Hi, I'd like you to start on our first product: an untethered underwater robot that inspects offshore platforms and can hover, plus the trolley it stands on aboard ship. Three operators have agreed to take early units. We'll build about five a year and want the first two working for customers next season, so we can't wait months for tooling. Aim for a build cost of $500,000 each. Navigation and sonar will eat most of that.

It works down to 250 m, for 16 hours on one charge at about 2 knots, and it has to make headway against a 3 knot current. It must be able to stop beside a leg or riser and turn on the spot. It needs sonar to both sides and ahead, a camera, and a link to the ship both under water and at the surface. Some customers will bring their own module, up to 115 kg weighed in air. It has its own buoyancy, so it's neutral in the water. There are always loose ropes around platforms, and they mustn't get into the propellers. If the power or the computer dies, the vehicle has to come up by itself.

On deck we get a berth of 3.5 by 2 m. The crane takes at most 1,100 kg in air, customer module included. We lift in swell, so allow for three times the weight with the sling 10 degrees off plumb. Nobody goes into the water: the vehicle finds an 11 mm line hanging from the ship and holds on to it until the crew has it. Expect it to arrive up to 0.3 m off to either side. The crew must be able to reach the electronics on the trolley, with hand tools and the crane.

---

## What the platform and the ship ask for

- **Depth.** I design for 300 m, to leave room for overshoot: 1,025 × 9.81 × 300 = 3.0 MPa.
- **Drag.** The hull is 0.96 m across, 0.72 m² in front. With an assumed drag coefficient of 0.3, 3 knots (1.54 m/s) takes 0.5 × 1,025 × 1.54² × 0.72 × 0.3 = 260 N, and 2 knots about 120 N.
- **Lift.** I budget 950 kg for the vehicle, customer's module included. Three times that is 28 kN up, with 4.9 kN along the hull when the sling leans.
- **Catching.** The line may be anywhere in a window 0.6 m wide.

## Four choices that set the layout

| Question | Chosen | Rejected, and why |
|---|---|---|
| Keeping water out | Flooded hull with four sealed housings and foam | One sealed hull. At 1,100 kg it displaces 1.07 m³, a tube 0.67 m across and 3 m long. It needs large turned rings, and one leak floods everything |
| Turning on the spot | Two main thrusters, 1.3 m apart | One stern propeller with fins, which steers only under way |
| Catching the line | Two arms that fold flush | A fixed fork, which would stand ahead of the camera and snag risers all day |
| Skin | Formed 12 mm ASA | Glass-epoxy laminate: stiffer, but laid up by hand for every set |

## Moving and hovering

Each main propeller is 242 mm across and turns at 1,500 rpm. With an assumed thrust coefficient of 0.25, it gives 0.25 × 1,025 × 25² × 0.242⁴ = 550 N at rest. The pair gives 1,100 N against the 260 N needed, and driven in opposition at most 2 × 550 × 0.65 = 715 Nm of yaw, as the reversed one pushes less. The propellers are of opposite hand, so their torques cancel.

At an assumed torque coefficient of 0.019 each needs 10 Nm, the motor's rating, with 20 Nm at peak. There is no gearbox. Two 6002 bearings take the thrust. The same pod drives a smaller propeller in each of two vertical tunnels, so one motor design serves four places. A duct and, ahead of it, a wire guard of 6 mm rod help to keep ropes off each main propeller.

Four fins in an X trim pitch and yaw under way. At 3 knots a fin of some 0.07 m² sees about 90 N, less than 0.1 m off its shaft: under 9 Nm, against 24 Nm from its servo.

## Catching the line

The arms swing 115 degrees into a V about 0.78 m wide at the tips. A tip is 0.67 m from its pivot, so the actuator's 24 Nm gives 36 N there. The brake slips at 40 Nm, or 60 N at the tip, so a snagged arm gives way. Three equal gears link actuator and arm, because the actuator has no room over the pivot. The line runs into a notch and presses a switch, and a jaw shuts behind it. The latch only tethers the vehicle; the crane lifts at the eye.

## One lifting eye

The eye and its yoke are milled from one bar of stainless 316 and sit on an arch of 20 mm plate over the control housing. An M24 eye bolt is rated for only 1.8 t, and the peak along a leaning sling is 2.9 t (2.85 ÷ cos 10°), or 28,400 N. The eye is 26 mm thick and 23 mm deep round a 46 mm hole. As a ring pulled at two points it sees 0.318 × 28,400 × 34.5 ÷ (26 × 23² ÷ 6) = 136 MPa. The ring's tight curve raises this about 1.3 times at the hole, to 177 MPa, and the hole's rounded edges add a little more. That leaves so little below yield that the eye must be made thicker or calculated in full before release. With the sling leaning to port or starboard, the eye's foot sees 28,000 ÷ (60 × 26) + 4,900 × 68 ÷ (60 × 26² ÷ 6) = 67 MPa. This steel yields at about 205 MPa.

The arch's crown is 97 mm deep: 14,000 N × 183 mm ÷ (20 × 97² ÷ 6) = 82 MPa. The yoke's screw holes take half the width near the top and raise this to about 125 MPa. The sling's lean adds up to 2,450 × 183 ÷ (97 × 20² ÷ 6) = 69 MPa across the plate. Yield is about 240 MPa. An A-frame on each side ties the arch to the bulkhead below and takes the sling's lean into the rails.

A customer's module bolts to two perforated 40 × 4 mm tubes under the centre of gravity. At three times its weight, midway along a 450 mm span, each tube sees 1,690 × 450 ÷ 4 ÷ 6,300 = 30 MPa.

## Keeping the sea out and staying afloat

Three housings are 300 mm across with a 12 mm wall. Hoop stress is 3.0 × 150 ÷ 12 = 38 MPa. Even an endless tube of this section buckles only near 11 MPa. The wall is thicker than pressure asks, because the M5 cap screws go into its end. Each cap has two O-rings.

Foam rated for 300 m, 395 litres and 99 kg, does the lifting. I estimate 828 kg and 812 litres displaced, so the vehicle floats 4 kg light (812 × 1.025 − 828). Lead discs inside the keel trim it. A steel drop weight hangs on a magnet; without it the vehicle is about 17 kg light. On the trolley a sprung shelf presses the weight up with 30 × 8 = 240 N, against its own 154 N, so a dead magnet can't drop it on someone's feet. A transit bolt would hold it too, but left in on a dive it would leave only 4 kg of lift, which a small leak cancels.

## Pieces and processes at five a year

| Family | Material | Process | What it asks of the shape |
|---|---|---|---|
| Skins | ASA | thermoformed, routed | even wall; holes that let the skin slide |
| Wings | ASA | milled, glued | two halves with flat joints |
| Ducts, tunnels, fins, propellers | PA12 | powder printed | no tooling; struts and hub in one piece |
| Rails, bulkheads | 6061-T6 | laser-cut plate, drilled | flat outlines |
| Housings, caps, pods | 6061-T6 | turned, anodised | round, with few other cuts |
| Shafts, pivots, clevises | stainless 316 | turned, passivated | simple diameters |
| Guide arms | phenolic laminate | routed | constant thickness |
| Arm gears | phosphor bronze | hobbed | one module, 35 teeth |
| Foam | closed-cell PVC | routed, sawn | slabs |
| Trolley | 6061-T6 | sawn, welded | beams and square tube |

ASA moves 1.7 mm a metre against the aluminium frame over 25 K. Countersunk screws therefore anchor the long skins amidships, and the others stand in holes with 2.5 mm of room each way. Rails and wings are one design turned over for starboard.

I buy motors, drives, servos, subsea actuators, battery modules, navigator, sonar, camera, modem, antenna, connectors and castors.

## Power, wires and oil

Eight modules of 45 V and 50 Ah hold 18 kWh, which allows 1,125 W for 16 hours. Electronics and sensors take about 180 W. Pushing at 2 knots takes 120 W of useful power, some 300 W at 40 per cent efficiency. The rest is for hovering.

The control housing has thirteen wet connectors. Thruster and fin wires run in oil-filled hoses to two junction boxes, whose compensators keep the oil 0.5 bar above the sea, so the shaft seals see little pressure. A leak, a silent computer or 29 bar cuts all drives and the magnet. That pressure is reached at 2,900,000 ÷ (1,025 × 9.81) = 288 m; a contact for 33 bar would close near 330 m, deeper than the 300 m that the foam is rated for.

## Building and opening it

Bulkheads and housings go on the tubes first, then the rails, lift frame, servos, tunnels and nose gear. The harness follows, then keel, lower skins, outriggers and wings. Once the outriggers' hoses are joined, the oil goes in. Top foam, upper skin and fins come last.

To open the back, the crew takes off the antenna, the upper fins with their stocks and the rope bridle, undoes 28 screws, and lifts the skin over the mast by crane. Connectors, front caps and junction boxes then lie open. To take out the control housing, the top foam and the arch come off too.

## Check against the brief

The model that follows doesn't yet have the changes asked for below. The lifting eye, the rope grids and the control housing's foam hold up its release.

| Target | Verdict |
|---|---|
| Berth 3.5 × 2 m | Met: 3.01 × 1.68 m |
| Trolley aboard ship | Castors met at rest: one takes at most half of 1,030 kg, 515 kg, and bears 700 kg. Tipping and lashings in a seaway are still to be calculated |
| 1,100 kg with module | Met when drained: 950 kg budget; estimate 828 + 115 = 943 kg. The flooded hull also brings up water, which isn't counted. Its drainage and the hoisting speed must be worked out, and larger drains cut if need be |
| 250 m | To be tested; designed for 300 m |
| 16 h at 2 knots, headway at 3 | To be tested; drag is assumed |
| Hover, turn on the spot | Turning met on paper. Holding against a cross current missed: there is no side thruster, so the bow must face the current. Is that acceptable? If not, it needs a side thruster near each end, with more foam and more than the 7 kg left in the budget |
| Sonar, camera, links | Sonar and links met with the standard keel. Camera missed: it has no lamp for the dark at 250 m, so one must be added. A customer's module displaces the sonar. The arrays must then hang on a frame bolted into the keel's screw holes, and their view past a module has to be checked |
| 115 kg module | Missed as drawn: the keel foam covers the tubes' bolt holes under the centre of gravity and must be cut back. The tubes are strong enough; the module replaces the keel fairing and the sonar on it |
| Ropes | Missed: the main propellers are guarded only ahead and at the sides; their aft ends and the tunnel mouths are open. Rod grids must close these and the wide gaps in the guard ahead; their spacing and the thrust they cost have to be tested |
| Surfaces by itself | Missed as drawn if the control housing floods, as the weak spots below show; otherwise to be tested. Lost power or a dead computer releases the drop weight, but the 17 kg of lift that this leaves rests on an estimated mass, so each vehicle is trimmed in a tank. A customer's module must leave the weight's way clear |
| Lift at three times weight | To be tested; on paper the eye sees at least 177 MPa at the 2.9 t peak, and yields at about 205 MPa |
| Line 0.3 m off | Reach met: 0.39 m each side. Finding and latching the line to be tested. Nothing in the model yet brings the crane's hook to the eye from the deck; that needs a pick-up line or a hook on a pole |
| Electronics within reach | Met for control and batteries, but slow. The navigator blocks the sonar processor's way out. Its deck must be bolted from above, so that both lift out first; whether the processor then clears the bow bulkhead has to be checked |
| $500,000, first units next season | Not costed or scheduled; I need quotes for both, first of all for the skins' moulds and their lead time. Printed parts, cut plate and the shared pod serve both |

Other weak spots:
- A fully flooded control housing takes in some 40 litres, more than the drop weight can offset, so release depends on the leak probe acting early. Foam blocks must fill the housing until less than 12 litres can enter, which leaves 5 kg of lift (17 − 12 × 1.025 = 4.7). Their 7 kg come off the trim lead; their room among the wires has to be checked, and the fan's cooling worked out again.
- Between the trolley and the sea only the magnet holds the drop weight. If it dies there the weight falls, so nobody may stand under the vehicle while it hangs from the crane.

design.py (build123d, millimetres) builds the pieces and their assembly, and ends with product, the parts list, where each made piece names the folder of its shop programs. Its other words: bodies: what moves as one, the first standing still; joins: how the copies of a body hold; joints: a tree, each at 0 in the pose drawn; couples: gears, screws, belts and cables; cables: drawn only; order: each copy with the way it comes from, and how far; show: about six seconds of the product at work; yearly: how many are made in a year; spec: the ratings, loads, sizes and flows of such a product; drives: what moves each axis; tools: tool points with their payload; balances: it walks, flies, swims or balances; tolerances: datums, sizes and fits that matter, by piece. Part 1 of 5:

FILE: design.py
"""Hovering inspection AUV, 3 m long, on its deck trolley. x runs to the nose, y to port, z up."""

import math
from bisect import bisect
from collections import defaultdict, namedtuple
from contextlib import contextmanager
from functools import cache

from build123d import *


# Hull: a free-flooding body of revolution. Heights count from the plane of the wings and thrusters.
DATUM = 1340  # that plane above the floor
HULL_PROFILE = [(14, 8), (15, 255), (275, 325), (795, 715), (1365, 480), (2115, 440), (2585, 385), (2845, 130), (2845, 8)]  # Bezier poles: station, radius
NOSE_Z, HULL_TILT = -34, 1  # the hull's axis rises toward the tail
WALL = 12
BOND, BELLY_GAP = 0.16, 0.3  # the upper fairing is two halves, glued on the centre plane
LINER = WALL + 0.3  # where the frame meets the fairings
TAIL_X, TAIL_SEAM, SEAM_Z, SEAM_GAP, STEP_X, TRIM_R = -2560, 2.5, 62, 2, -612, 11
UPPER_SEAM = [(20, 55), (-84, 55, 11), (-98, 74, 11), (-166, 106, 11), (-124, -13), (STEP_X, -13), (STEP_X, SEAM_Z + SEAM_GAP, 17)]
LOWER_SEAM = [(20, -49), (-36, -49), (-36, -84, 11), (-232, -84, 11), (-232, -49), (STEP_X - 2, -49, 11), (STEP_X - 2, SEAM_Z, 15)]
HANDHOLDS, HANDHOLD_TOP = [(-1232, -1334), (-1761, -1849)], 92
GROOVE_R, GROOVE_DEPTH = 10, 6.5
GROOVE_PLAN = [(-140, 196), (-235, 193), (-440, 183), (-600, 168), (-785, 130), (-980, 85), (-1200, 58), (-1400, 42), (-1545, 26)]
VENTS, VENT_D = [(-526, 256), (-825, -268), (-1322, -43), (-2260, -172), (-2353, -40)], 10  # x, z of the flooding vents
NOSE_VENT, SMALL_VENT_D = (-234, -30), 6
BLOCK_XS, BLOCK_SCREW_Z, PAIR = [-885, -1198, -1520, -1728, -1955, -2330], 88, 30  # seam screws stand in pairs
WING_SCREW_XS = [-1340, -1440]
# Over 25 K either way the skin moves 1.7 mm a metre on the frame. Countersunk screws anchor it amidships; the others have cushioned washers, in holes that let it slide
ANCHOR_X, ANCHOR_REACH, SLIDE, CUSHION_T = -1390, 215, 2.5, 3
CLEVIS_PLATE, CLEVIS_PLATE_SCREWS = (84, 62, 3), (-32, 32)
BOW_XS, BOW_SCREW_ZS = [-382, -412], (8, -72)
CHEEK_SCREWS = [(-78, -118), (-162, -116)]
CONE_SCREW_XS = [-2700, -2745]
TUNNEL_XS, TUNNEL_R, TUNNEL_WALL, LIP_R, TUNNEL_POD_Z = (-450, -2290), 107, 6, 127, 70
HEAD_X, HEAD_Y, HEAD_R, HEAD_Z, BLANK_EDGE_R = -492, 240, 64, (-445, -215), 1.2
MODEM_X, MODEM_Y, WELL_R, WELL_FLOOR = -2165, -180, 76, 265
CAGE_R, CAGE_ZS, CAGE_BARS, ROD_D = 62, (352, 430), 6, 6
POLE_X, POLE_Y, POLE_D, POLE_TOP, BALL_D, ANTENNA_SEAT = -1830, 280, 24, 1135, 150, 24
PLUG_X, PLUG_Z, PLUG_D = -768, 336, 46
MAIN_SWITCH_AT, MAIN_SWITCH_BOLTS = (sum(HANDHOLDS[0]) / 2, 400), (-27, 27)  # behind the starboard handhold
CHIN_EDGE, CHIN_T, CAMERA_X, CAMERA_D = [(-20, -142), (-80, -148), (-150, -180), (-232, -262), (-275, -345)], 4, -140, 70
CHIN_SCREWS = [(-95, 85), (-205, 110)]

# Keel: a tub whose rim stands inside the hull
KEEL_RISE, KEEL_DEPTH, KEEL_R, KEEL_WALL = 5.2, 262, 26, 13
KEEL_FOOT = (-660, -640)  # x, z of its bottom at the bow
KEEL_SIDE, KEEL_LEAN = (0, 264, -380), 9
KEEL_BOW, KEEL_RAKE = (-612, 0, -430), 17
KEEL_FACET, KEEL_FACET_TURN, KEEL_FACET_LEAN = (-612, 168, -410), 33, 4
KEEL_HEEL, KEEL_HEEL_RAKE = (-2082, 0, -350), 8
KEEL_BOLT_ZS = [-455, -452, -424, -370]
ARRAY_X, ARRAY_LIFT, ARRAY_SIZE, BOW_ARRAY_SIZE = -1372, 78, (1260, 86, 8), (330, 60, 8)
ARRAY_SCREWS, BOW_ARRAY_SCREWS, ARRAY_LEAD = (-600, -200, 200, 600), (-145, 145), 330
ARRAY_DATUM, ARRAY_SLIDE = ARRAY_SCREWS[2], 1.5  # the screw next to its lead locates a side array; the others stand in slots, with this much room each way
PROBE_AT = (-725, -175)

# Frame
PLATE, RAIL_Z, RAIL_Y, RAIL_XS, BAY_XS, TAIL_GAP = 20, 20, 235, (-240, -2765), (-710, -2130), (-2440, 70)
RAIL_TOP = RAIL_Z + PLATE
HOSE_WAY, HOSE_WAY_R = 109, 25  # an outrigger's hose comes up through the rail, so far from the mouth of its socket
BULKHEAD_XS, LOBE_FOOTS, LOBE_R = [-775, -1120, -1570, -2020], [-485, -525, -525, -480], 195
AFT_WAYS = [(297, -18), (0, -372)]  # cable holes in the aft bulkhead
EYE_X, YOKE_Z, YOKE, YOKE_LIP, YOKE_BOLTS, EYE_HOLE_R = BULKHEAD_XS[2], 395, (60, 160, 40), 25, (-64, -38, 38, 64), 50
TONGUE_T, TONGUE_H = 19, YOKE_LIP + 1  # the arch's head is milled on both faces, so that the yoke fits whatever the plate measures
RUNNER, RUNNER_WALL, RUNNER_Y, RUNNER_Z, RUNNER_XS, RUNNER_PITCH, DECK_T = 40, 4, 122, -430, (-755, -2035), 50, 10
SOCKET_L, SOCKET_BOLT_X, TUBE_D, ARM_D = 64, -42, 25, 30
SOCKETS = {TUBE_D: (60, 40, 21), ARM_D: (70, 45, 25)}  # by the bar that a block takes: width, height, half the pitch of its screws
GUSSET_REACH, GUSSET_FOOT, GUSSET_HEAD, GUSSET_BAR = 230, (60, 30), (30, 295), 30  # half its length; a foot's length and height; half the head's width, and its top
GUSSET_BOLT_XS, SADDLE_BOLT_ZS, ARCH_BOLT_ZS = (-215, -190, 190, 215), (75, 120), (170, 225, 280)
PADDING, PADDING_PLAY = 3, 0.1  # rubber between a housing and its bulkheads, felt between a tube and what lies in it: they take up the stock tube's tolerance
BLOCK_SIZE, BLOCK_SLANT = (33, 72, 60), 12.5
ANODE_AT, ANODE_D, ANODE_T = (48, -345), 80, 20

# Pressure housings
HOUSING_X, BIG_D, SMALL_D, HOUSING_WALL, FLANGE, SPIGOT, CORD = -1110, 300, 180, 12, 16, 26, 3.53
BIG_L, SMALL_L = 920, 470
BATTERY_Y, BATTERY_Z, CONTROL_Z, PAYLOAD_Z, TRUNK_Z = 162, -132, 145, -400, -45
CAP_SCREWS, KEEPER_PITCH, KEEPER_T = 6, 48, 6
PORTS = {"control": {"bow power": (90, 30), "plug": (90, 90), "main switch": (90, 120), "payload": (90, 150), "starboard battery": (90, 210), "bow data": (90, 270), "port battery": (90, 330)},
         "drive": {"stern power": (110, 0), "port thruster": (66, 0), "bow thruster": (22, 0), "stern thruster": (22, 180), "starboard thruster": (66, 180), "stern data": (110, 180)},
         "battery": {"pack": (90, 90)}, "payload": {"port array": (46, 0), "navigator": (46, 60), "trunk": (46, 120), "starboard array": (46, 180)}}  # radius, angle
VENT_PORTS, DEPTH_PORT = {"control": (45, 90), "battery": (0, 0), "payload": (0, 0)}, (90, 60)
MODULE_L, MODULES, BMS_L, PROCESSOR_L, BAND_W = 185, 4, 60, 340, 15
TRAY, TRAY_ANGLE, TRAY_DISC_T, EAR_T = (266, 700, 6), (120, 40, 6), 15, 3  # angle: length, leg, wall
TRAY_SLOT_Y, TRAY_WAY = 85, (100, 245)
RACK_UNITS = {"Vehicle computer": ((190, 170, 70), 3200, [(360, 1)]), "Converter": ((170, 130, 60), 2600, [(540, 1)]), "Fan": ((92, 25, 92), 150, [(655, 1)]),
              "Contactor": ((60, 70, 65), 500, [(170, -1)]), "Fuse block": ((90, 50, 40), 250, [(265, -1)]), "Actuator relay": ((60, 50, 35), 120, [(345, -1)]),
              "Precharge relay": ((60, 50, 35), 180, [(425, -1)]), "Charge relay": ((60, 50, 35), 150, [(505, -1)]), "Network switch": ((130, 90, 40), 600, [(615, -1)]),
              "Thruster drive": ((70, 55, 32), 250, [])}  # size, grams, places along and side of the tray
DRIVE_AT = (50, 55)  # the four drives are bolted to the aft cap, which the sea cools
SAFETY_BOARD, SAFETY_Y, BOARD_T, BOARD_HOLE, SPACER_L = (110, 70), 180, 1.6, 3.2, 8
SAFETY_PLUGS = {"supply": (-36, -28), "plug": (-22, -28), "actuators": (-9, -28), "precharge": (4, -28), "contactor": (17, -28), "magnet": (32, -28),
                "probe": (-36, 28), "depth": (-22, 28), "computer": (-4, 28)}

# Keel payload and ballast
INS_X, INS_D, INS_ZS, DROP_X, DROP_D, DROP_ZS = -895, 180, (-612, -320), -1715, 200, (-516, -451)
MAGNET_D, DROP_SEAT = 100, (101, 4)  # the seat that takes the magnet: across, deep
TRIM_D, TRIM_XS, TRIM_DISCS = 150, (BULKHEAD_XS[1], -1925), {"Trim weight": 25, "Trim shim": 5}  # lead discs of 5 and 1 kg, put on from below through the keel
TRIM_STACKS = [(90, {"Trim shim": 2}), (135, {"Trim weight": 2})]  # length of the stud, discs
BALLAST_X, PAYLOAD_X = (DROP_X + TRIM_XS[1]) / 2, -1510
BOXES, BOX, BOX_EAR = [(-650, 0), (-2210, 215)], (136, 150, 70), (18, 6)  # boxes and compensators stand on the rails, in open bays under the upper fairing
COMPENSATORS, COMPENSATOR = [(-400, 180), (-2215, -215)], (90, 130)

# Foam
# Closed-cell PVC of 250 kg/m3, rated for 300 m: 395 l, 99 kg. With it the vehicle weighs 828 kg and displaces 812 l, so that it is 4 kg light in sea water, and 17 kg without its drop weight.
# Its centre of gravity lies 51 mm plumb under its centre of buoyancy. Without its trim discs it is 14 kg light, which is enough for water of 1.010; their studs have room for more.
FOAM_T, FOAM_Z, FOAM_GAP, FOAM_END, SERVICE_BAY_Y = 50, RAIL_TOP + 10.4, 2, -2034, 165
FOAM_STARTS = [-520, -520, -520, -600, -860, -860, HOUSING_X]  # of each layer on the rails
FOAM_RODS, FOAM_CLAMPED = [(-640, 260), (-1000, 290), (-1400, 290), (-1700, 290)], 3
FLANK_T, FOAM_ROD_AT = 105, (338, -80)
FLANK_FOAM = {"Fore foam": (-785, 3, 260, RAIL_Z - 0.3, -322), "Waist foam": (-1140, 4, 288, RAIL_Z - 0.3, -400),  # front face, slabs, inner edge, top, bottom
              "Quarter foam": (-1590, 2, 290, RAIL_Z - 0.3, -400), "Aft foam": (-1800, 2, 290, -24, -400)}
SADDLE_FOAM = (BULKHEAD_XS[1] - BULKHEAD_XS[2] - PLATE - 0.2, 110, 28)  # strips between the control housing and the rails
SOLE_FOAM, SOLE_X = (340, 280, 50), -1385  # on the keel's floor, under the payload housing
KEEL_FOAM, KEEL_SLABS, KEEL_FOAM_TOPS = {"Cradle foam": -1135, "Keel foam": -1585}, 4, (-262, -195)  # front faces; tops beside and between the batteries
STERN_FOAM, STERN_T = [(-2134, -2385), (-2052, -2480), (-2038, -2480)], 85  # ends of each layer under the rails
TAIL_FOAM_X = -2584

# Wings and fins
WING_SECTIONS = [(420, -1218, -1782, 56), (845, -1513, -1778, 35)]  # y, leading edge, trailing edge, thickness
WING_TIP, WING_GAP, SPAR_XS, SPAR_L = ((-1508, 838), (-1778, 792)), 2, (-1480, -1630), 210
FIN_X, FIN_Z, FIN_ANGLE, FIN_GAP, FIN_RANGE = -2530, 10, 51, 7, 25
FIN_SECTIONS = [(190, 180, -148, 44), (555, -5, -210, 22)]  # along the stock, leading edge, trailing edge, thickness
SERVO_NECK, SERVO_R, SERVO_BORE, SERVO_L, SERVO_FACE, SERVO_FLAT, SERVO_STEP = 36, 41, 31, 140, 232, 30, -53
STOCK_ZS, FIN_PIN_ZS, FIN_PIN_L = (3, 100), (64, 86), 35
SERVO_BOLTS, SERVO_SHOULDER, SERVO_CAP, GEARMOTOR_L = [(y, z) for y in (-12, 12) for z in (-22, -40)], -56, (6, 14), 60
END_FLOAT, SERVO_PLUG_Z, OIL_SLOT = 0.6, -63, (8, 2.5)
BUSH_ROOM = 0.08  # a polymer bush's bore is so much over size, and closes as it is pressed in
RING_X, RING_T, RING_RS, RING_BOLT_YS = FIN_X - SERVO_FLAT, 15, (182, 233), (194, 220)

# Thrusters
POD_X, POD_Y, POD_R, POD_BORE, POD_ZS, POD_TIP = -2945, 650, 48, 43, (36, 194), 292
POD_SPIGOT, POD_SCREW_INSET, POD_CORD, HUB_R, HUB_SCREW_R = 20, 6, 2, 35, 25
MOUTH_R, MOUTH_L, LAND_R, LAND_L, KEY, STATOR_END, ROTOR_SEAT_R = 43.8, 10, 40.5, 11, (6, 42.8), 9, 9  # key: width, reach
POD_PLUG_Z, POD_PLUG_ANGLES, BUTTON_Z, BUNG_L, HOSE_D = 205, (90, 270), 218, 20, 10
ARM_Z, ARM_SWEEP, ARM_ROOT_Y, ARM_SEAT, ARM_WALL = 212, 32, 235, 10, 9
BEARING_Z, STATOR_ZS, ROTOR_ZS, HALL_R, HALL_ANGLES, LEAD_R = 12, (62, 152), (62, 161), 22, (60, 180, 300), 30
SEAT_FIT, SEAL_TRACK_D, FRONT_FLOAT = 0.006, 14.97, 0.8  # the bearing seats are k6; the bearings pass over the seal's track without touching it
CIRCLIP, CIRCLIP_GAP, CIRCLIP_GROOVE_W = (14.3, 18.7, 1), 2, 1.1  # DIN 471 15 x 1: groove, outside, thickness; its lugs are left off
PROP_ZS, PROP_R, PROP_HUB_R, PROP_PITCH, BLADES, DRIVE_PIN_Z, TIP_GAP = (-41, -7), 121, 22, 170, 3, -10, 2
DUCT_SECTION = [(123, -50), (123, -20), (123, 20), (125, 48), (131, 65), (137, 55), (136, 20), (131, -20), (126, -50)]
STRUTS, HOOP_Z, STAY_ANGLES, STAY_R, STAY_END, GUARD_HUB_L = 6, 105, (90, 180, 270), 131, 45, 20
STAY_START, STAY_LEAD, STAY_BENDS = 11, 16, ((50, 20), (40, 150))  # angle, radius
CLEVIS_R, CLEVIS_EYE, CLEVIS_END, CLEVIS_DEPTH, CLEVIS_SLOT, CLEVIS_FLAT, CLEVIS_X, CLEVIS_OUT = 19, 41, 15, 31, 14.4, 15, -2105, 26
BRACE_D, ROD_END_L, STRUT_CHORD, STRUT_T, STRUT_LS, STRUT_DROOP = 16, 30, 112, 36, (325, 370), 55
MOUNT_ZS, THROAT_LAP = (-44, 140), 12

# Nose gear
NOSE_OUTLINE = [(-21, 0, 7), (5, 16), (5, 40), (-14, 84), (-50, 128), (-88, 158), (-140, 188), (-285, 188)]
NOSE_H, JAW_X, JAW_R, JAW_Z, JAW_T, JAW_RANGE = 52, -120, 125, 36, 15, 60
NOSE_BOLTS, CHEEK_BOLTS, ROPE_PIN, SWITCH_BOLT_XS = [(-262, 35), (-262, 140)], [(-215, 140), (-215, 170)], (-114, 173, 22), (-80, -93)
PIVOT, PINION_ANGLE, ARM_RANGE, FENDER_X, ARM_DOWELS, BUSH_L = (-46, 44), 160, 115, -65, (-125, -205), 26
GEAR_MODULE, GEAR_TEETH, GEAR_BACKLASH, GEAR_T, HEX, HEX_PLAY = 2, 35, 0.15, 14, 14, 0.1
IDLER_BORE, IDLER_PIN_L, IDLER_FLOAT = 12, 16, 0.4
IDLER_T = IDLER_PIN_L - IDLER_FLOAT
GUIDE_Z, GUIDE_T, GUIDE_W, GUIDE_HUB, GUIDE_TIP, DOUBLER_XS = -47, 32, 24, 27, -603, (-80, -224)
ARM_ACTUATOR, LATCH_ACTUATOR, ACTUATOR_EAR = (32, 85), (25, 70), (38, 52)  # radius, height
NOSE_SEAM, NOSE_SEAM_D = (-41, 119), 5

# Trolley: heights count from the floor
CASTOR_H, WHEEL_D, CASTOR_TRAIL, CASTOR_Y, CASTOR_BOLTS = 200, 160, 42, 590, (37.5, 52.5)
BEAM, FRAME_XS, FOOT_Y, TIE_X = (100, 150, 8, 10), (-1075, -2060), 665, DROP_X  # beam: width, height, web, flange
BASE_TOP = CASTOR_H + BEAM[1]
SHELF_PLATE, SHELF_SPRING = (110, 110, 15), (100, 70)  # the spring: across its top, and its height when pressed under the drop weight
SHELF_Z = DATUM + DROP_ZS[0] - SHELF_SPRING[1] - SHELF_PLATE[2]
POST_WALL, STRUT_WALL = 5, 4
POST, POST_LEAN, PAD_T, RUNG, RUNG_Z, KNEE, KNEE_Z, KNEE_LEAN, LUG_Z = 100, 26, 20, 80, 810, 70, 760, 15, 840

# Threads: pitch, tap drill, clearance drill
THREADS = {3: (0.5, 2.5, 3.4), 4: (0.7, 3.3, 4.5), 5: (0.8, 4.2, 5.5), 6: (1, 5, 6.6), 8: (1.25, 6.8, 9), 10: (1.5, 8.5, 11), 12: (1.75, 10.2, 13.5), 16: (2, 14, 17.5), 24: (3, 21, 26)}
X, Y, Z = Vector(1, 0, 0), Vector(0, 1, 0), Vector(0, 0, 1)
SIDES = (1, -1)  # port, starboard
BASE = (Align.CENTER, Align.CENTER, Align.MIN)
TOP = (Align.CENTER, Align.CENTER, Align.MAX)


# ---------------------------------------------------------------- shared geometry

def sin(a):
    return math.sin(math.radians(a))


def cos(a):
    return math.cos(math.radians(a))


def tan(a):
    return math.tan(math.radians(a))


def polar(r, a, z=0):
    return Vector(r * cos(a), r * sin(a), z)


def sided(v, side):
    v = Vector(v)
    return Vector(v.X, side * v.Y, v.Z)


def frame(at, z, x=None):
    return Plane(origin=at, x_dir=x, z_dir=z).location


def point(where, p):
    return (where * Pos(Vector(p))).position


def way(where, v):
    return point(where, v) - where.position


def solve(f, a, b):
    """Where f changes sign between a and b."""
    for _ in range(40):
        a, b = (a, (a + b) / 2) if (f(a) > 0) != (f((a + b) / 2) > 0) else ((a + b) / 2, b)
    return a


def steps(a, b, n):
    return [a + (b - a) * k / n for k in range(n + 1)]


HULL_AXIS = Pos(0, 0, NOSE_Z) * Rot(0, HULL_TILT, 0)


@cache
def meridian(inset):
    """Station and radius along the hull's profile, inset from the outside."""
    rows = []
    for t in steps(0, 1, 1600):
        poles = [complex(*p) for p in HULL_PROFILE]
        while len(poles) > 2:
            poles = [a + (b - a) * t for a, b in zip(poles, poles[1:])]
        a, b = poles
        p = a + (b - a) * t - 1j * inset * (b - a) / abs(b - a)
        rows.append((p.real, p.imag))
    return rows


def section(x, z, inset=0):
    """The hull's radius at x, z, its slope, and the height of z over the hull's axis."""
    station, over = -x * cos(HULL_TILT) + (z - NOSE_Z) * sin(HULL_TILT), x * sin(HULL_TILT) + (z - NOSE_Z) * cos(HULL_TILT)
    rows = meridian(inset)
    k = min(max(bisect(rows, (station,)), 1), len(rows) - 1)
    (s0, r0), (s1, r1) = rows[k - 1], rows[k]
    slope = (r1 - r0) / (s1 - s0)
    return max(r0 + slope * (station - s0), 0), slope, over


def breadth(x, z, inset=0):
    r, _, over = section(x, z, inset)
    return math.sqrt(max(r * r - over * over, 0))


def flank(x, z, side=1, inset=0):
    return Vector(x, side * breadth(x, z, inset), z)


def crown(x, y, up=1, inset=0):
    """The point of the hull's back (up = 1) or belly (-1) at x, y."""
    middle = NOSE_Z - x * tan(HULL_TILT)
    return Vector(x, y, solve(lambda z: breadth(x, z, inset) - abs(y), middle, middle + up * 600))


def normal(p, inset=0):
    r, slope, over = section(p.X, p.Z, inset)
    return way(HULL_AXIS, Vector(slope, p.Y / r, over / r).normalized())


def level_normal(p, inset=0):
    n = normal(p, inset)
    return Vector(n.X, n.Y, 0).normalized()


def waterline(x0, x1, z, inset, n=12):
    return [(x, breadth(x, z, inset)) for x in steps(x0, x1, n)]


@cache
def hull(inset=0):
    edge = Edge.make_spline([Vector(-s, 0, -r) for s, r in meridian(inset)[::64]], parameters=steps(0, 1, 25)) if inset else Edge.make_bezier(*[(-s, 0, -r) for s, r in HULL_PROFILE])
    ends = [edge @ 1, Vector((edge @ 1).X, 0, 0), Vector((edge @ 0).X, 0, 0), edge @ 0]
    with BuildPart() as body:
        revolve(Face(Wire([edge, *map(Edge.make_line, ends, ends[1:])])), axis=Axis.X)
    return body.part.rotate(Axis.Y, HULL_TILT).translate((0, 0, NOSE_Z))


def outline(corners):
    """A face through corners (u, v), (u, v, radius) or (u, v, -chamfer)."""
    points, edges, ends = [Vector(*c[:2]) for c in corners], [], []
    for k, (c, p) in enumerate(zip(corners, points)):
        size = c[2] if len(c) > 2 else 0
        back, on = (points[k - 1] - p).normalized(), (points[(k + 1) % len(points)] - p).normalized()
        half = back.get_angle(on) / 2
        reach = size / tan(half) if size > 0 else -size
        a, b = p + back * reach, p + on * reach
        bend = [Edge.make_three_point_arc(a, p + (back + on).normalized() * size * (1 / sin(half) - 1), b)] if size > 0 else [Edge.make_line(a, b)] if size else []
        ends.append((a, b, bend))
    for (_, b, bend), (a, _, _) in zip(ends, ends[1:] + ends[:1]):
        edges += bend + ([Edge.make_line(b, a)] if (a - b).length > 1e-4 else [])
    face = Face(Wire(edges))
    return face if face.normal_at().Z > 0 else -face


def both_sides(half):
    """Corners for v >= 0, continued back along their mirror image."""
    return [*half, *[(c[0], -c[1], *c[2:]) for c in half[::-1] if c[1]]]


def both_hands(half):
    """Corners for u > 0, continued back along their mirror image."""
    return [*half, *[(-c[0], *c[1:]) for c in half[::-1]]]


def turned(corners):
    """The half section (radius, z) of a turned piece, ready to revolve about z."""
    return Plane.XZ * outline(corners)


def foil(nose, tail, thick, edge=1.2):
    """Upper side of a symmetric four-digit foil, from its nose to its blunt tail."""
    rows = [1 - cos(a) for a in steps(0, 90, 14)]
    return [(nose + (tail - nose) * u, 5 * thick * (0.2969 * u**0.5 - 0.126 * u - 0.3516 * u**2 + 0.2843 * u**3 - 0.1036 * u**4) + edge * u) for u in rows]


def foil_face(nose, tail, thick):
    top = foil(nose, tail, thick)
    curve = Edge.make_spline([Vector(u, v) for u, v in [(u, -v) for u, v in top[:0:-1]] + top], parameters=steps(0, 1, 2 * len(top) - 2))
    return Face(Wire([curve, Edge.make_line(curve @ 1, curve @ 0)]))


Drill = namedtuple("Drill", "at along d depth tap tap_depth sink ream pitch", defaults=(0, 0, 0, 0, 0))


def tapped(at, along, m, depth, pitch=0):
    return Drill(Vector(at), Vector(along), m - pitch if pitch else THREADS[m][1], depth + 3 * (pitch or THREADS[m][0]), m, depth, pitch=pitch)


def clear(at, along, m, depth):
    return Drill(Vector(at), Vector(along), THREADS[m][2], depth)


def sunk(at, along, m, depth):
    """A clearance hole whose countersink takes the head 0.6 below the point at."""
    return Drill(Vector(at) - Vector(along) * 1.4, Vector(along), THREADS[m][2], depth + 1.4, sink=2.24 * m + 4)


def insert_hole(at, along, m):
    """For a heat-set insert, with room for the screw's tip behind it."""
    return Drill(Vector(at), Vector(along), m + 1, 2 * m + 9)


def plain(at, along, d, depth):
    return Drill(Vector(at), Vector(along), d, depth)


def reamed(at, along, d, depth):
    return Drill(Vector(at), Vector(along), d - 0.2, depth, ream=d)


def moved(holes, where):
    return [h._replace(at=point(where, h.at), along=way(where, h.along)) for h in holes]


def drill(holes):
    """Cuts these holes, with their drill points and countersinks, into the piece that is being built."""
    bores, sinks = [], []
    for h in holes:
        r, mouth = (h.ream or h.d) / 2, frame(h.at - h.along, h.along)
        thread = [(h.tap / 2, 0), (h.tap / 2, h.tap_depth + 1), (r, h.tap_depth + 1)] if h.tap else [(r, 0)]
        bores.append(mouth * Solid.revolve(turned([(0, 0), *thread, (r, h.depth + 1), (0, h.depth + 1 + r / tan(59))]), 360, Axis.Z))
        sinks += [mouth * Solid.make_cone(h.sink / 2 + 1, 1, h.sink / 2).transform_geometry(Matrix())] if h.sink else []
    for tools in filter(None, (bores, sinks)):
        add(tools, mode=Mode.SUBTRACT, clean=False)


def column(x, y, r, z0=-900, z1=900):
    return Solid.make_cylinder(r, z1 - z0, Plane((x, y, z0)))


# ---------------------------------------------------------------- fairings

def block_seat(x, side):
    """A seam block's place on the rail: x outward, its slanted face against the upper fairing."""
    p = flank(x, BLOCK_SCREW_Z, side, LINER + 0.7)
    return frame((p.X, p.Y, RAIL_TOP), Z, level_normal(p, LINER))


def bow_seat(x, side):
    p = flank(x, -30, side, LINER)
    return frame((p.X, p.Y, 0), Z, level_normal(p, LINER))


def outside(p, out):
    """Where the line from p, going out, leaves the hull."""
    return p + out * solve(lambda t: breadth((q := p + out * t).X, q.Z) - abs(q.Y), -25, 30)


BLOCK_OUT = Vector(cos(BLOCK_SLANT), 0, sin(BLOCK_SLANT))
BLOCK_FACE = [Vector(0, y, BLOCK_SCREW_Z - RAIL_TOP) for y in (-PAIR / 2, PAIR / 2)]
BOW_FACE = [(Vector(-1.8, 0, BOW_SCREW_ZS[0]), Vector(cos(5), 0, sin(5))), (Vector(-2.8, 0, BOW_SCREW_ZS[1]), Vector(cos(7), 0, -sin(7)))]


def rail_edge(xs, side):
    """Point on the skin and outward way of each screw that goes into the rail's edge."""
    return [(p := flank(x, RAIL_Z + PLATE / 2, side), level_normal(p)) for x in xs]


RAIL_SCREW_XS = [x + d for x in BLOCK_XS + WING_SCREW_XS for d in (-PAIR / 2, PAIR / 2)]


@cache
def upper_screws(side):
    inner = [(point(block_seat(x, side), p), way(block_seat(x, side), BLOCK_OUT)) for x in BLOCK_XS for p in BLOCK_FACE]
    inner += [(point(bow_seat(x, side), BOW_FACE[0][0]), way(bow_seat(x, side), BOW_FACE[0][1])) for x in BOW_XS]
    return [(outside(p, n), n) for p, n in inner]


def cheek_screws(side):
    return [(p := flank(x, z, side), normal(p)) for x, z in CHEEK_SCREWS]


@cache
def lower_screws(side):
    bow = [(point(bow_seat(x, side), BOW_FACE[1][0]), way(bow_seat(x, side), BOW_FACE[1][1])) for x in BOW_XS]
    return rail_edge(RAIL_SCREW_XS, side) + [(outside(p, n), n) for p, n in bow] + cheek_screws(side)


def chin_screws(side):
    return [(p := crown(x, side * y, -1), normal(p)) for x, y in CHIN_SCREWS]


def fin_frame(side, up):
    """z along a fin's stock, from the hull's axis."""
    return frame((FIN_X, 0, FIN_Z), (0, side * cos(FIN_ANGLE), up * sin(FIN_ANGLE)), X)


def spar_socket(x, side):
    """A socket block's place: x along its bore, origin at the outer mouth."""
    return frame((x, side * (breadth(x - SOCKETS[TUBE_D][0] / 2, RAIL_TOP, LINER) - 6), 0), Z, side * Y)


def arm_socket(side):
    return frame((POD_X + ARM_Z + (POD_Y - ARM_ROOT_Y) * tan(ARM_SWEEP), side * ARM_ROOT_Y, 0), Z, (-sin(ARM_SWEEP), side * cos(ARM_SWEEP), 0))


def clevis_socket(side):
    p = flank(CLEVIS_X, 0, side)
    return frame(p + level_normal(p) * (CLEVIS_OUT - CLEVIS_EYE), Z, level_normal(p))


CAMERA = frame(crown(CAMERA_X, 0, -1), normal(crown(CAMERA_X, 0, -1)), Y)
PLUG = frame(flank(PLUG_X, PLUG_Z, -1), normal(flank(PLUG_X, PLUG_Z, -1)), Z.cross(normal(flank(PLUG_X, PLUG_Z, -1))) * -1)
CAMERA_SCREWS = [polar(CAMERA_D / 2 + 8, a, 12) for a in (90, 210, 330)]
CAMERA_HOLES = moved([insert_hole(p - Z * 4, -Z, 4) for p in CAMERA_SCREWS], CAMERA)
PLUG_SCREWS = [polar(PLUG_D / 2 + 14, a) for a in (-22, 22)]


def through_skin(where, d, axis=Z, reach=70):
    """A hole along that axis of a frame, through the fairing."""
    out = way(where, axis)
    return plain(where.position + out * reach, -out, d, reach + 30)


def anchored(p):
    return abs(p.X - ANCHOR_X) < ANCHOR_REACH


def skin_holes(m, spots):
    return [sunk(p, -n, m, 14) if anchored(p) else plain(p + n * 2, -n, m + 2 * SLIDE, 18) for p, n in spots]


def vent(p, d=VENT_D):
    return through_skin(frame(p, normal(p)), d, reach=2)


def clevis_plate(side):
    """On the skin round a hull clevis: x along the hull, z outward."""
    p = flank(CLEVIS_X, 0, side)
    return frame(p + normal(p) * 0.1, normal(p), Z.cross(normal(p)))


def upper_holes(side):
    holes = skin_holes(6, upper_screws(side)) + [through_skin(fin_frame(side, 1) * Pos(0, 0, 265), TUBE_D + 4), vent(flank(*VENTS[0], side))]
    if side > 0:
        return holes + [through_skin(Pos(crown(POLE_X, POLE_Y)), POLE_D + 2)]
    return holes + [vent(crown(*NOSE_VENT), SMALL_VENT_D), through_skin(PLUG, PLUG_D + 1, reach=5), *moved([sunk(p - Z * 1.5, -Z, 4, 14) for p in PLUG_SCREWS], PLUG)]


def lower_holes(side):
    holes = skin_holes(6, lower_screws(side)) + [tapped(p + n, -n, 6, 17) for p, n in chin_screws(side)]
    holes += [through_skin(fin_frame(side, -1) * Pos(0, 0, 265), TUBE_D + 4), through_skin(CAMERA, CAMERA_D + 4, reach=5)]
    holes += [through_skin(spar_socket(x, side), TUBE_D + 2, X) for x in SPAR_XS]
    holes += [through_skin(arm_socket(side), ARM_D + 2 * SLIDE, X, 90), through_skin(clevis_socket(side), 2 * CLEVIS_R + 4, X)]
    holes += moved([tapped((x, 0, 1), -Z, 5, 16) for x in CLEVIS_PLATE_SCREWS], clevis_plate(side))
    between = [(BLOCK_XS[0], RAIL_Z + PLATE / 2), (sum(BOW_XS) / 2, BOW_SCREW_ZS[1])]  # two pairs of screws have a small hole between them
    return holes + [vent(flank(*at, side)) for at in VENTS[1:]] + [vent(flank(*at, side), SMALL_VENT_D) for at in between]


def upper_wells(side):
    """x, y and radius of the upright openings."""
    return [(x, 0, LIP_R + 2) for x in TUNNEL_XS] + [(EYE_X, 0, EYE_HOLE_R)] + [(MODEM_X, MODEM_Y, WELL_R + 0.5)] * (side < 0)


def lower_wells(side):
    return [(x, 0, LIP_R + 2) for x in TUNNEL_XS] + [(HEAD_X, side * HEAD_Y, HEAD_R + 3)]


def upper_seam():
    top = SEAM_Z + SEAM_GAP
    grips = [c for a, b in HANDHOLDS for c in ((a, top), (a - 8, HANDHOLD_TOP, TRIM_R), (b + 8, HANDHOLD_TOP, TRIM_R), (b, top))]
    return [*UPPER_SEAM, *grips, (TAIL_X, top)]


@cache
def groove_path(side):
    """Centre line of the groove that the lifting bridle lies in."""
    plan = Edge.make_spline([Vector(x, side * y) for x, y in GROOVE_PLAN])
    spots = [plan @ (t**1.6) for t in steps(0, 1, 24)]
    return Edge.make_spline([crown(p.X, p.Y, 1, GROOVE_DEPTH - GROOVE_R) for p in spots])


def groove(side):
    path, sections = groove_path(side), []
    for t in steps(0, 1, 40):
        p, ahead = path @ (t**1.5), path % (t**1.5)
        plane = Plane(origin=p, x_dir=Z.cross(ahead), z_dir=ahead)
        sections.append(plane * outline([(-GROOVE_R, 22), (-GROOVE_R, -GROOVE_R, GROOVE_R), (GROOVE_R, -GROOVE_R, GROOVE_R), (GROOVE_R, 22)]).outer_wire())
    return Solid.make_loft(sections)


def side_view(corners, side, gap):
    """That side of the centre plane, within an outline (x, z)."""
    return Solid.extrude(Pos(0, side * gap / 2, 0) * (Plane.XZ * outline(corners)), side * Y * 600)


def upper_fairing(side):
    with BuildPart() as fairing:
        add(hull() & side_view([*upper_seam(), (TAIL_X, 600), (20, 600)], side, BOND))
        add(hull(WALL), mode=Mode.SUBTRACT)
        add([column(*well, z0=150) for well in upper_wells(side)], mode=Mode.SUBTRACT)
        add(groove(side), mode=Mode.SUBTRACT, clean=False)
        drill(upper_holes(side))
    return fairing.part


def make_upper_fairing_port():
    return upper_fairing(1)


def make_upper_fairing_starboard():
    return upper_fairing(-1)


KEEL = Pos(KEEL_FOOT[0], 0, KEEL_FOOT[1]) * Rot(0, KEEL_RISE, 0)  # the keel's own frame: z = 0 is its bottom
KEEL_WALLS = {"bow": (KEEL_BOW, (cos(KEEL_RAKE), 0, -sin(KEEL_RAKE))), "facet": (KEEL_FACET, polar(cos(KEEL_FACET_LEAN), 90 - KEEL_FACET_TURN, -sin(KEEL_FACET_LEAN))),
              "side": (KEEL_SIDE, (0, cos(KEEL_LEAN), -sin(KEEL_LEAN))), "heel": (KEEL_HEEL, (-cos(KEEL_HEEL_RAKE + KEEL_RISE), 0, -sin(KEEL_HEEL_RAKE + KEEL_RISE)))}


def keel_wall(name, side=1):
    return [sided(v, side) for v in KEEL_WALLS[name]]


def keel_breadth(z, inset=0):
    return KEEL_SIDE[1] + (z - KEEL_SIDE[2]) * tan(KEEL_LEAN) - inset / cos(KEEL_LEAN)


def keel_height(x, over=0):
    return KEEL_FOOT[1] + (KEEL_FOOT[0] - x) * tan(KEEL_RISE) + over / cos(KEEL_RISE)


def keel_seam(inset, out):
    """Port half of the line where the hull, at that inset, meets the keel's wall moved out."""
    walls = list(map(keel_wall, KEEL_WALLS))

    def reach(p):
        (b, m), (a, n) = sorted((((p - at).dot(n) + KEEL_R, n) for at, n in walls), key=lambda row: row[0])[-2:]
        c = m.dot(n)
        return (math.sqrt((a * a + b * b - 2 * a * b * c) / (1 - c * c)) if b > c * a > 0 else a) - KEEL_R - out
    spots = []
    for x0, angles in ((-900, steps(0, 75, 30)), *((x, [90]) for x in steps(-880, -1820, 20)), (-1800, steps(105, 180, 40))):
        for a in angles:
            r = solve(lambda r: reach(crown(x0 + r * cos(a), r * sin(a), -1, inset)), 150, 420)
            spots.append(crown(x0 + r * cos(a), r * sin(a), -1, inset))
    return spots


@cache
def keel_opening():
    """Corners of the opening in the belly, port half."""
    def corner(first, second):
        p, planes = Vector(-1300, 200, -400), [keel_wall(first), keel_wall(second)]
        for _ in range(40):
            for at, n in planes:
                flat = Vector(n.X, n.Y, 0)
                p -= flat * (((p - at).dot(n) - 3) / flat.dot(flat))
            p = crown(p.X, p.Y, -1, WALL)
        return p.X, p.Y
    bow, shoulder, heel = corner("bow", "facet"), corner("facet", "side"), corner("side", "heel")
    run = [(x, solve(lambda y: keel_breadth(crown(x, y, -1, WALL).Z, -3) - y, 200, 320)) for x in (-1100, -1400, -1700)]
    return [(bow[0], -40), (*bow, 20), (*shoulder, 20), *run, (*heel, 20), (heel[0], -40)]


def lower_fairing(side):
    with BuildPart() as fairing:
        add(hull() & side_view([*LOWER_SEAM, (TAIL_X, SEAM_Z), (TAIL_X, -600), (20, -600)], side, BELLY_GAP))
        add(hull(WALL), mode=Mode.SUBTRACT)
        add([column(*well, z1=-150) for well in lower_wells(side)], mode=Mode.SUBTRACT)
        extrude(Pos(0, 0, -150) * outline([(c[0], side * c[1], *c[2:]) for c in keel_opening()]), amount=-500, mode=Mode.SUBTRACT)
        drill(lower_holes(side))
    return fairing.part


def make_lower_fairing_port():
    return lower_fairing(1)


def make_lower_fairing_starboard():
    return lower_fairing(-1)


def cone_holes():
    return [sunk(p, -n, 6, 14) for side in SIDES for p, n in rail_edge(CONE_SCREW_XS, side)]


def make_tail_cone():
    with BuildPart() as cone:
        add(hull())
        split(bisect_by=Plane.YZ.offset(TAIL_X - TAIL_SEAM), keep=Keep.BOTTOM)
        add(hull(WALL), mode=Mode.SUBTRACT)
        drill(cone_holes())
    return cone.part


def keel_body(inset, depth):
    """The keel's solid shape in its own frame."""
    with BuildPart() as body:
        with Locations((-700, 0, inset)):
            Box(1900, 800, depth - inset, align=BASE)
        for name, side in [("bow", 1), ("heel", 1), *((name, side) for name in ("facet", "side") for side in SIDES)]:
            at, n = keel_wall(name, side)
            split(bisect_by=Plane(KEEL.inverse() * frame(at - n * inset, n)), keep=Keep.BOTTOM)
        fillet([e for e in body.edges() if e.center().Z < depth - 1], KEEL_R - inset)
    return body.part


def keel_bolts():
    return [(Vector(x, side * keel_breadth(z), z), keel_wall("side", side)[1]) for side in SIDES for x, z in zip(BULKHEAD_XS, KEEL_BOLT_ZS)]


def array_frame(side):
    """A side-scan array on the keel's wall: x along it, z outward."""
    n, z = keel_wall("side", side)[1], keel_height(ARRAY_X, ARRAY_LIFT)
    ahead = way(KEEL, Z).cross(n) * -side
    return frame(Vector(ARRAY_X, side * keel_breadth(z), z) + n * 0.15, n, ahead.normalized())


BOW_ARRAY = frame(Vector(KEEL_BOW) + Vector(-sin(KEEL_RAKE), 0, -cos(KEEL_RAKE)) * 160 + keel_wall("bow")[1] * 0.15, keel_wall("bow")[1], Y)
PROBE = KEEL * Pos(PROBE_AT[0] - KEEL_FOOT[0], PROBE_AT[1], -0.15)


def keel_holes():
    holes = skin_holes(8, keel_bolts())
    for where, screws, lead in ((array_frame(1), ARRAY_SCREWS, ARRAY_LEAD), (array_frame(-1), ARRAY_SCREWS, ARRAY_LEAD), (BOW_ARRAY, BOW_ARRAY_SCREWS, 0)):
        holes += moved([*(tapped((x, 0, 1), -Z, 6, 17) for x in screws), plain((lead, 0, 1), -Z, 20, 16)], where)
    return moved(holes + moved([clear((0, 0, -1), Z, 16, 16)], PROBE), KEEL.inverse())


def keel_wells():
    """x and radius, in the keel's frame, of the openings for the Doppler log, the drop weight and the trim discs."""
    return [((x - KEEL_FOOT[0]) / cos(KEEL_RISE), d / 2 + 6) for x, d in ((INS_X, INS_D), (DROP_X, DROP_D), *((x, TRIM_D) for x in TRIM_XS))]


def make_keel_fairing():
    with BuildPart() as keel:
        add(keel_body(0, KEEL_DEPTH))
        add(keel_body(KEEL_WALL, KEEL_DEPTH + 20), mode=Mode.SUBTRACT)
        add([column(x, 0, r, -5, KEEL_WALL + 5) for x, r in keel_wells()], mode=Mode.SUBTRACT)
        drill(keel_holes())
    return keel.part


def make_chin_cover():
    """Its edge stands square to the skin all round."""
    with BuildPart() as cover:
        with BuildSketch(Plane.XZ):
            with BuildLine():
                edge = Spline(CHIN_EDGE)
                Polyline(edge @ 1, (0, CHIN_EDGE[-1][1]), edge @ 0)
            make_face()
        extrude(amount=250, both=True)
        add(hull(-CHIN_T - 0.3), mode=Mode.INTERSECT)
        thicken(cover.faces().filter_by(GeomType.REVOLUTION)[0], -CHIN_T - 2, mode=Mode.REPLACE)
        with Locations(CAMERA * Pos(0, 0, -12)):
            Cylinder(CAMERA_D / 2 + 14, 20, align=BASE)
        add(hull(-0.3), mode=Mode.SUBTRACT)
        drill([through_skin(CAMERA, CAMERA_D + 0.6), *CAMERA_HOLES])
        drill([sunk(p + n * (CHIN_T + 0.9), -n, 6, 10) for side in SIDES for p, n in chin_screws(side)])
    return cover.part


def make_clevis_plate():
    """Guards the edge of the hole that a hull clevis stands in."""
    with BuildPart() as plate:
        with BuildSketch():
            RectangleRounded(*CLEVIS_PLATE[:2], 6)
            Circle(CLEVIS_R + 2, mode=Mode.SUBTRACT)
            with Locations([(x, 0) for x in CLEVIS_PLATE_SCREWS]):
                Circle(THREADS[5][2] / 2, mode=Mode.SUBTRACT)
        extrude(amount=CLEVIS_PLATE[2])
    return plate.part


def throat(x, up):
    """Half of a tunnel, from the thruster's mount to a round lip that lies flush in the fairing."""
    z0 = TUNNEL_POD_Z - MOUNT_ZS[up < 0] - up * THROAT_LAP
    ends = sorted((z0, up * 600))
    with BuildPart() as tube:
        add(column(x, 0, LIP_R, *ends) & hull())
        add(column(x, 0, TUNNEL_R), mode=Mode.SUBTRACT)
        mouth = [e for e in tube.edges() if e.geom_type != GeomType.LINE and abs(e.center().Z - z0) > 1 and math.hypot((e @ 0.3).X - x, (e @ 0.3).Y) < TUNNEL_R + 1]
        fillet(mouth, 12)
        add((column(x, 0, LIP_R + 5, *ends) - column(x, 0, TUNNEL_R + TUNNEL_WALL)) & hull(20), mode=Mode.SUBTRACT)
        add(column(x, 0, LIP_R + 5, *sorted((z0 - up, z0 + up * 30))) - column(x, 0, TUNNEL_R + TUNNEL_WALL), mode=Mode.SUBTRACT)
        add(column(x, 0, TUNNEL_R + 3.1, *sorted((z0, z0 + up * THROAT_LAP))), mode=Mode.SUBTRACT)
        if up < 0:
            drill(moved([plain(ARM_WAY * 160 + Z * ARM_Z, -ARM_WAY, 16, 60)], tunnel_pod(x)))
    return tube.part


ARM_WAY = Vector(cos(ARM_SWEEP), 0, sin(ARM_SWEEP))  # in a pod's frame


def tunnel_pod(x):
    """A tunnel thruster hangs nose down, with its lead toward the middle of the hull."""
    return frame((x, 0, TUNNEL_POD_Z), -Z, X if x < EYE_X else -X)


def make_bow_well():
    return throat(TUNNEL_XS[0], 1)


def make_bow_outlet():
    return throat(TUNNEL_XS[0], -1)


def make_stern_well():
    return throat(TUNNEL_XS[1], 1)


def make_stern_outlet():
    return throat(TUNNEL_XS[1], -1)


def make_port_blank():
    """A shallow dish that shuts the spare port for a second homing head. The two edges that run out on the hull's slope are rounded."""
    with BuildPart() as blank:
        add(column(HEAD_X, HEAD_Y, HEAD_R + 2.8, z1=-150) & hull())
        add(hull(22), mode=Mode.SUBTRACT)
        add(column(HEAD_X, HEAD_Y, HEAD_R - 2, z1=-150) - hull(16), mode=Mode.SUBTRACT)
        rim, _, back = blank.faces().filter_by(GeomType.REVOLUTION).sort_by(SortBy.AREA)
        fillet([rim.edges().sort_by(SortBy.LENGTH)[0], back.edge()], BLANK_EDGE_R)
    return blank.part


MODEM_SCREWS = [polar(30, a) for a in (0, 120, 240)]
CAGE_FEET = [polar(CAGE_R - ROD_D, 360 * k / CAGE_BARS + 15) for k in range(CAGE_BARS)]


def make_modem_well():
    with BuildPart() as well:
        add(column(MODEM_X, MODEM_Y, WELL_R + 0.3, WELL_FLOOR - 14) & hull())
        add(column(MODEM_X, MODEM_Y, WELL_R - 5, WELL_FLOOR), mode=Mode.SUBTRACT)
        floor = Pos(MODEM_X, MODEM_Y, WELL_FLOOR)
        drill(moved([plain((0, 0, 0), -Z, 24, 20), *(clear(p, -Z, 6, 20) for p in MODEM_SCREWS), *(plain(p, -Z, ROD_D + 0.2, 10) for p in CAGE_FEET)], floor))
    return well.part


def make_cage_hoop():
    with BuildPart() as hoop:
        Torus(CAGE_R, ROD_D / 2)
    return hoop.part


CAGE_BAR_L = CAGE_ZS[1] + ROD_D / 2 - WELL_FLOOR + 10


def make_cage_bar():
    with BuildPart() as bar:
        Cylinder(ROD_D / 2, CAGE_BAR_L, align=BASE)
    return bar.part


# ---------------------------------------------------------------- frame

def across(x):
    """The frame of a plate that stands across the hull: its x is the hull's y, its y the hull's z."""
    return frame((x, 0, 0), X, Y)


def axis_height(x):
    return NOSE_Z - x * tan(HULL_TILT)


def sockets(side):
    """Place of each socket block, and the diameter that it takes."""
    return [*((spar_socket(x, side), TUBE_D) for x in SPAR_XS), (arm_socket(side), ARM_D), (clevis_socket(side), TUBE_D)]


def socket_bolts(d):
    """The middle one locks the bar."""
    return [Vector(SOCKET_BOLT_X, k * SOCKETS[d][2], RAIL_Z) for k in (-1, 0, 1)]


BLOCK_BOLTS = [Vector(-21, y, BLOCK_SIZE[2]) for y in (-28, 28)]
BOW_BOLTS = [Vector(u, 0, RAIL_Z) for u in (-30, -58)]
BOX_BOLTS = [Vector(x, side * (BOX[1] + BOX_EAR[0]) / 2, 0) for x in (-40, 40) for side in SIDES]
MOUNT_BOLTS = [polar(TUNNEL_R + TUNNEL_WALL + 12, a) for a in (45, 135, 225, 315)]
POLE_HOLE = tapped((POLE_X, POLE_Y, RAIL_TOP), -Z, 24, PLATE + 6)
SADDLE_Y, POST_DOWEL = RAIL_Y - 0.5, Vector(16, 0, 0)
GUSSET_FEET = [(EYE_X + x, SADDLE_Y + PLATE / 2) for x in GUSSET_BOLT_XS]
MAIN_SWITCH_FEET = [(MAIN_SWITCH_AT[0] + x, -MAIN_SWITCH_AT[1]) for x in MAIN_SWITCH_BOLTS]

def bulkhead_bolts(x):
    return [(x, y) for y in (RAIL_Y + 35, round(breadth(x, RAIL_TOP, LINER)) - 55)]


def rail_holes():
    """The port rail's; the starboard rail is the same piece turned over."""
    def down(kind, m, spots):
        return [kind((p[0], abs(p[1]), RAIL_TOP), -Z, m, PLATE + 3) for p in map(tuple, spots)]
    holes = down(clear, 8, [p for x in BULKHEAD_XS for p in bulkhead_bolts(x)] + [point(s, p) for s, d in sockets(1) for p in socket_bolts(d)] + [(HEAD_X, HEAD_Y)])
    holes += down(clear, 8, NOSE_BOLTS) + down(clear, 6, [point(bow_seat(x, 1), p) for x in BOW_XS for p in BOW_BOLTS])
    holes += down(clear, 6, [p + (x, 0) for x in TUNNEL_XS for p in MOUNT_BOLTS[:2]]) + down(plain, 6.1, [POST_DOWEL + (HEAD_X, HEAD_Y)])
    holes += down(tapped, 6, [p + (x, y) for x, y in BOXES for p in BOX_BOLTS if p.Y + y > 0] + MAIN_SWITCH_FEET) + down(tapped, 8, GUSSET_FEET + COMPENSATORS)
    holes += down(tapped, 6, [point(block_seat(x, 1), p) for x in BLOCK_XS for p in BLOCK_BOLTS]) + down(tapped, 10, FOAM_RODS) + [POLE_HOLE]
    holes += [tapped((RING_X, y, RAIL_Z + PLATE / 2), X, 6, 18) for y in RING_BOLT_YS]
    return holes + [tapped(p - n * 8, -n, 6, 23) for p, n in rail_edge(RAIL_SCREW_XS + CONE_SCREW_XS, 1)]


def make_rail():
    neck = RING_RS[0] - 8
    with BuildPart() as rail:
        with BuildSketch(Plane.XY.offset(RAIL_Z)):
            with BuildLine():
                fore = Spline(waterline(RAIL_XS[0], RING_X, RAIL_TOP, LINER, 30))
                aft = Spline(waterline(solve(lambda x: breadth(x, RAIL_TOP, LINER) - neck, RING_X, RAIL_XS[1]), RAIL_XS[1], RAIL_TOP, LINER, 5))
                Polyline(fore @ 1, (RING_X, neck), aft @ 0)
                Polyline(aft @ 1, (RAIL_XS[1], TAIL_GAP[1]), TAIL_GAP, (TAIL_GAP[0], 1), (BAY_XS[1], 1), (BAY_XS[1], RAIL_Y), (BAY_XS[0], RAIL_Y), (BAY_XS[0], 1), (RAIL_XS[0], 1), fore @ 0)
            make_face()
            with Locations([(x, 0) for x in TUNNEL_XS]):
                Circle(TUNNEL_R + TUNNEL_WALL + 0.5, mode=Mode.SUBTRACT)
            with Locations(point(arm_socket(1), -X * HOSE_WAY)):
                Circle(HOSE_WAY_R, mode=Mode.SUBTRACT)
        extrude(amount=PLATE)
        drill(rail_holes())
    return rail.part


# Pressure housings: centre (y, z), diameter, length, angles of the keepers
HOUSINGS = {"port battery": ((BATTERY_Y, BATTERY_Z), BIG_D, BIG_L, (240, 300)), "starboard battery": ((-BATTERY_Y, BATTERY_Z), BIG_D, BIG_L, (240, 300)),
            "control": ((0, CONTROL_Z), BIG_D, BIG_L, (200, 340)), "payload": ((0, PAYLOAD_Z), SMALL_D, SMALL_L, (240, 300))}
TRIM_HOLES = [tapped((0, LOBE_FOOTS[1], 0), Y, 10, 22), tapped((TRIM_XS[1] - BALLAST_X, 0, DECK_T), -Z, 10, DECK_T + 4)]  # in the keeper bulkhead, and in the ballast deck


def bulkhead_holes(k):
    x, face = BULKHEAD_XS[k], PLATE / 2
    holes = [tapped((side * y, RAIL_Z, 0), -Y, 8, 22) for _, y in bulkhead_bolts(x) for side in SIDES]
    holes += [tapped((side * RUNNER_Y, RUNNER_Z + RUNNER / 2, 0), Y, 8, 18) for side in SIDES]
    holes += moved([tapped(p - n * 9, -n, 8, 25) for p, n in keel_bolts()[k::4]], across(x).inverse())
    holes += [plain((side * FOAM_ROD_AT[0], FOAM_ROD_AT[1], face), -Z, 11, PLATE + 1) for side in SIDES]
    if k in (0, 3):
        holes += [tapped((side * ANODE_AT[0], ANODE_AT[1], face), -Z, 8, PLATE + 3) for side in SIDES]
    if k == 3:
        holes += [plain((*at, face), -Z, 16, PLATE + 1) for at in AFT_WAYS]
    if k == 1:
        holes += [tapped(polar(d / 2 + KEEPER_PITCH / 2, a, face) + at, -Z, 8, PLATE + 3) for at, d, _, angles in HOUSINGS.values() for a in angles] + TRIM_HOLES[:1]
    return holes + gusset_threads(SADDLE_BOLT_ZS) * (k == 2)


def gusset_threads(zs):
    return [tapped((side * SADDLE_Y, z, 0), -X * side, 10, 23) for z in zs for side in SIDES]


def padded_r(d):
    """Radius of the hole that takes a housing in its liner."""
    return d / 2 + PADDING_PLAY + PADDING


def bulkhead(k):
    """A plate under the rails, with a lobe that reaches into the keel and, aft of the first, a saddle for the control housing."""
    x = BULKHEAD_XS[k]
    xs = x - PLATE / 2, x + PLATE / 2
    rim, foot = max(keel_height(v, KEEL_DEPTH) for v in xs) + 6, LOBE_FOOTS[k]
    slot = keel_breadth(rim, -4)
    with BuildPart() as plate:
        with BuildSketch():
            with Locations((0, axis_height(x))):
                Circle(min(breadth(v, axis_height(v), LINER + 0.7) for v in xs))
            add(outline(both_hands([(600, RAIL_Z), (600, -600)])), mode=Mode.INTERSECT)
            add(outline(both_hands([(slot, rim), (slot, -600)])), mode=Mode.SUBTRACT)
            add(outline(both_hands([(keel_breadth(rim + 1, KEEL_WALL + 0.5), rim + 1), (keel_breadth(foot, KEEL_WALL + 0.5), foot, 12)])))
            if k:
                saddle = [(SADDLE_Y, CONTROL_Z)] if k == 2 else [(SADDLE_Y, RAIL_Z), (LOBE_R, RAIL_Z + 26), (LOBE_R, CONTROL_Z)]
                add(outline(both_hands([(SADDLE_Y, RAIL_Z - 1), *saddle])))
            with Locations([(side * RUNNER_Y, RUNNER_Z + RUNNER / 2) for side in SIDES]):
                Rectangle(RUNNER + 0.6, 200, align=(Align.CENTER, Align.MAX), mode=Mode.SUBTRACT)
            for at, d, length, _ in HOUSINGS.values():
                if HOUSING_X - length < x < HOUSING_X:
                    with Locations(at):
                        Circle(padded_r(d), mode=Mode.SUBTRACT)
            if k:
                with Locations((0, TRUNK_Z)):
                    Circle(20, mode=Mode.SUBTRACT)
            else:
                with Locations((0, BATTERY_Z)):
                    RectangleRounded(600, 240, 80, mode=Mode.SUBTRACT)
        extrude(amount=PLATE / 2, both=True)
        drill(bulkhead_holes(k))
    return plate.part


def make_bow_bulkhead():
    return bulkhead(0)


def make_keeper_bulkhead():
    return bulkhead(1)


def make_lift_bulkhead():
    return bulkhead(2)


def make_aft_bulkhead():
    return bulkhead(3)


# The lift frame is made for 3 g on 950 kg, with the sling leaning 10 degrees fore or aft: 28 kN up and 4.9 kN along the hull.
ARCH_HOLES = gusset_threads(ARCH_BOLT_ZS) + [tapped((y, YOKE_Z, 0), -Y, 10, 28) for y in YOKE_BOLTS]


def arch_blank():
    with BuildPart() as blank:
        with BuildSketch():
            add(outline(both_hands([(SADDLE_Y, CONTROL_Z), (SADDLE_Y, GUSSET_HEAD[1]), (YOKE[1] / 2, YOKE_Z)])))
            with Locations((0, CONTROL_Z)):
                Circle(padded_r(BIG_D), mode=Mode.SUBTRACT)
        extrude(amount=PLATE / 2, both=True)
    return blank.part


def make_lift_arch():
    """Carries the yoke and holds the control housing down; with it off, that housing lifts straight out."""
    with BuildPart() as arch:
        add(arch_blank())
        with Locations([(0, YOKE_Z, side * (TONGUE_T + PLATE) / 2) for side in SIDES]):
            Box(2 * SADDLE_Y, 2 * TONGUE_H, PLATE, mode=Mode.SUBTRACT)
        drill(ARCH_HOLES)
    return arch.part


GUSSET_KNEE = (GUSSET_REACH - GUSSET_FOOT[0], RAIL_TOP + GUSSET_FOOT[1])
GUSSET_HOLES = [clear((x, GUSSET_KNEE[1], 0), -Y, 8, GUSSET_FOOT[1] + 1) for x in GUSSET_BOLT_XS] + [clear((0, z, PLATE / 2), -Z, 10, PLATE + 1) for z in SADDLE_BOLT_ZS + ARCH_BOLT_ZS]


def gusset_reach(z):
    """Half a gusset's length at that height."""
    (x0, z0), (x1, z1) = GUSSET_KNEE, GUSSET_HEAD
    return GUSSET_REACH if z < z0 else x0 + (x1 - x0) * (z - z0) / (z1 - z0)


def make_lift_gusset():
    """An A-frame on each rail. Its post ties the arch to the saddle, and its legs brace both fore and aft."""
    post, (knee, sill) = GUSSET_HEAD[0] - 5, GUSSET_KNEE
    apex = solve(lambda z: gusset_reach(z) - GUSSET_BAR - post, sill, GUSSET_HEAD[1])
    with BuildPart() as gusset:
        with BuildSketch():
            add(outline(both_hands([(GUSSET_REACH, RAIL_TOP), (GUSSET_REACH, sill), (knee, sill, 10), GUSSET_HEAD])))
            for side in SIDES:
                add(outline([(side * post, sill, 10), (side * (knee - GUSSET_BAR), sill, 10), (side * post, apex, 10)]), mode=Mode.SUBTRACT)
        extrude(amount=PLATE / 2, both=True)
        drill(GUSSET_HOLES)
    return gusset.part


def make_saddle_liner():
    with BuildPart() as liner:
        revolve(turned(both_sides([(padded_r(BIG_D), PLATE / 2), (padded_r(BIG_D) - PADDING, PLATE / 2)])), revolution_arc=180)
    return liner.part


YOKE_SLOT = TONGUE_T + 0.2
LIFT_EYE, EYE_RISE, EYE_FOOT = (46, 23, 26), 45, 13  # outer radius, hole's radius, thickness; its centre and the top of its foot over the yoke


def yoke_holes():
    return [sunk((0, y, YOKE[2]), -Z, 10, YOKE[2] + 1) for y in YOKE_BOLTS]
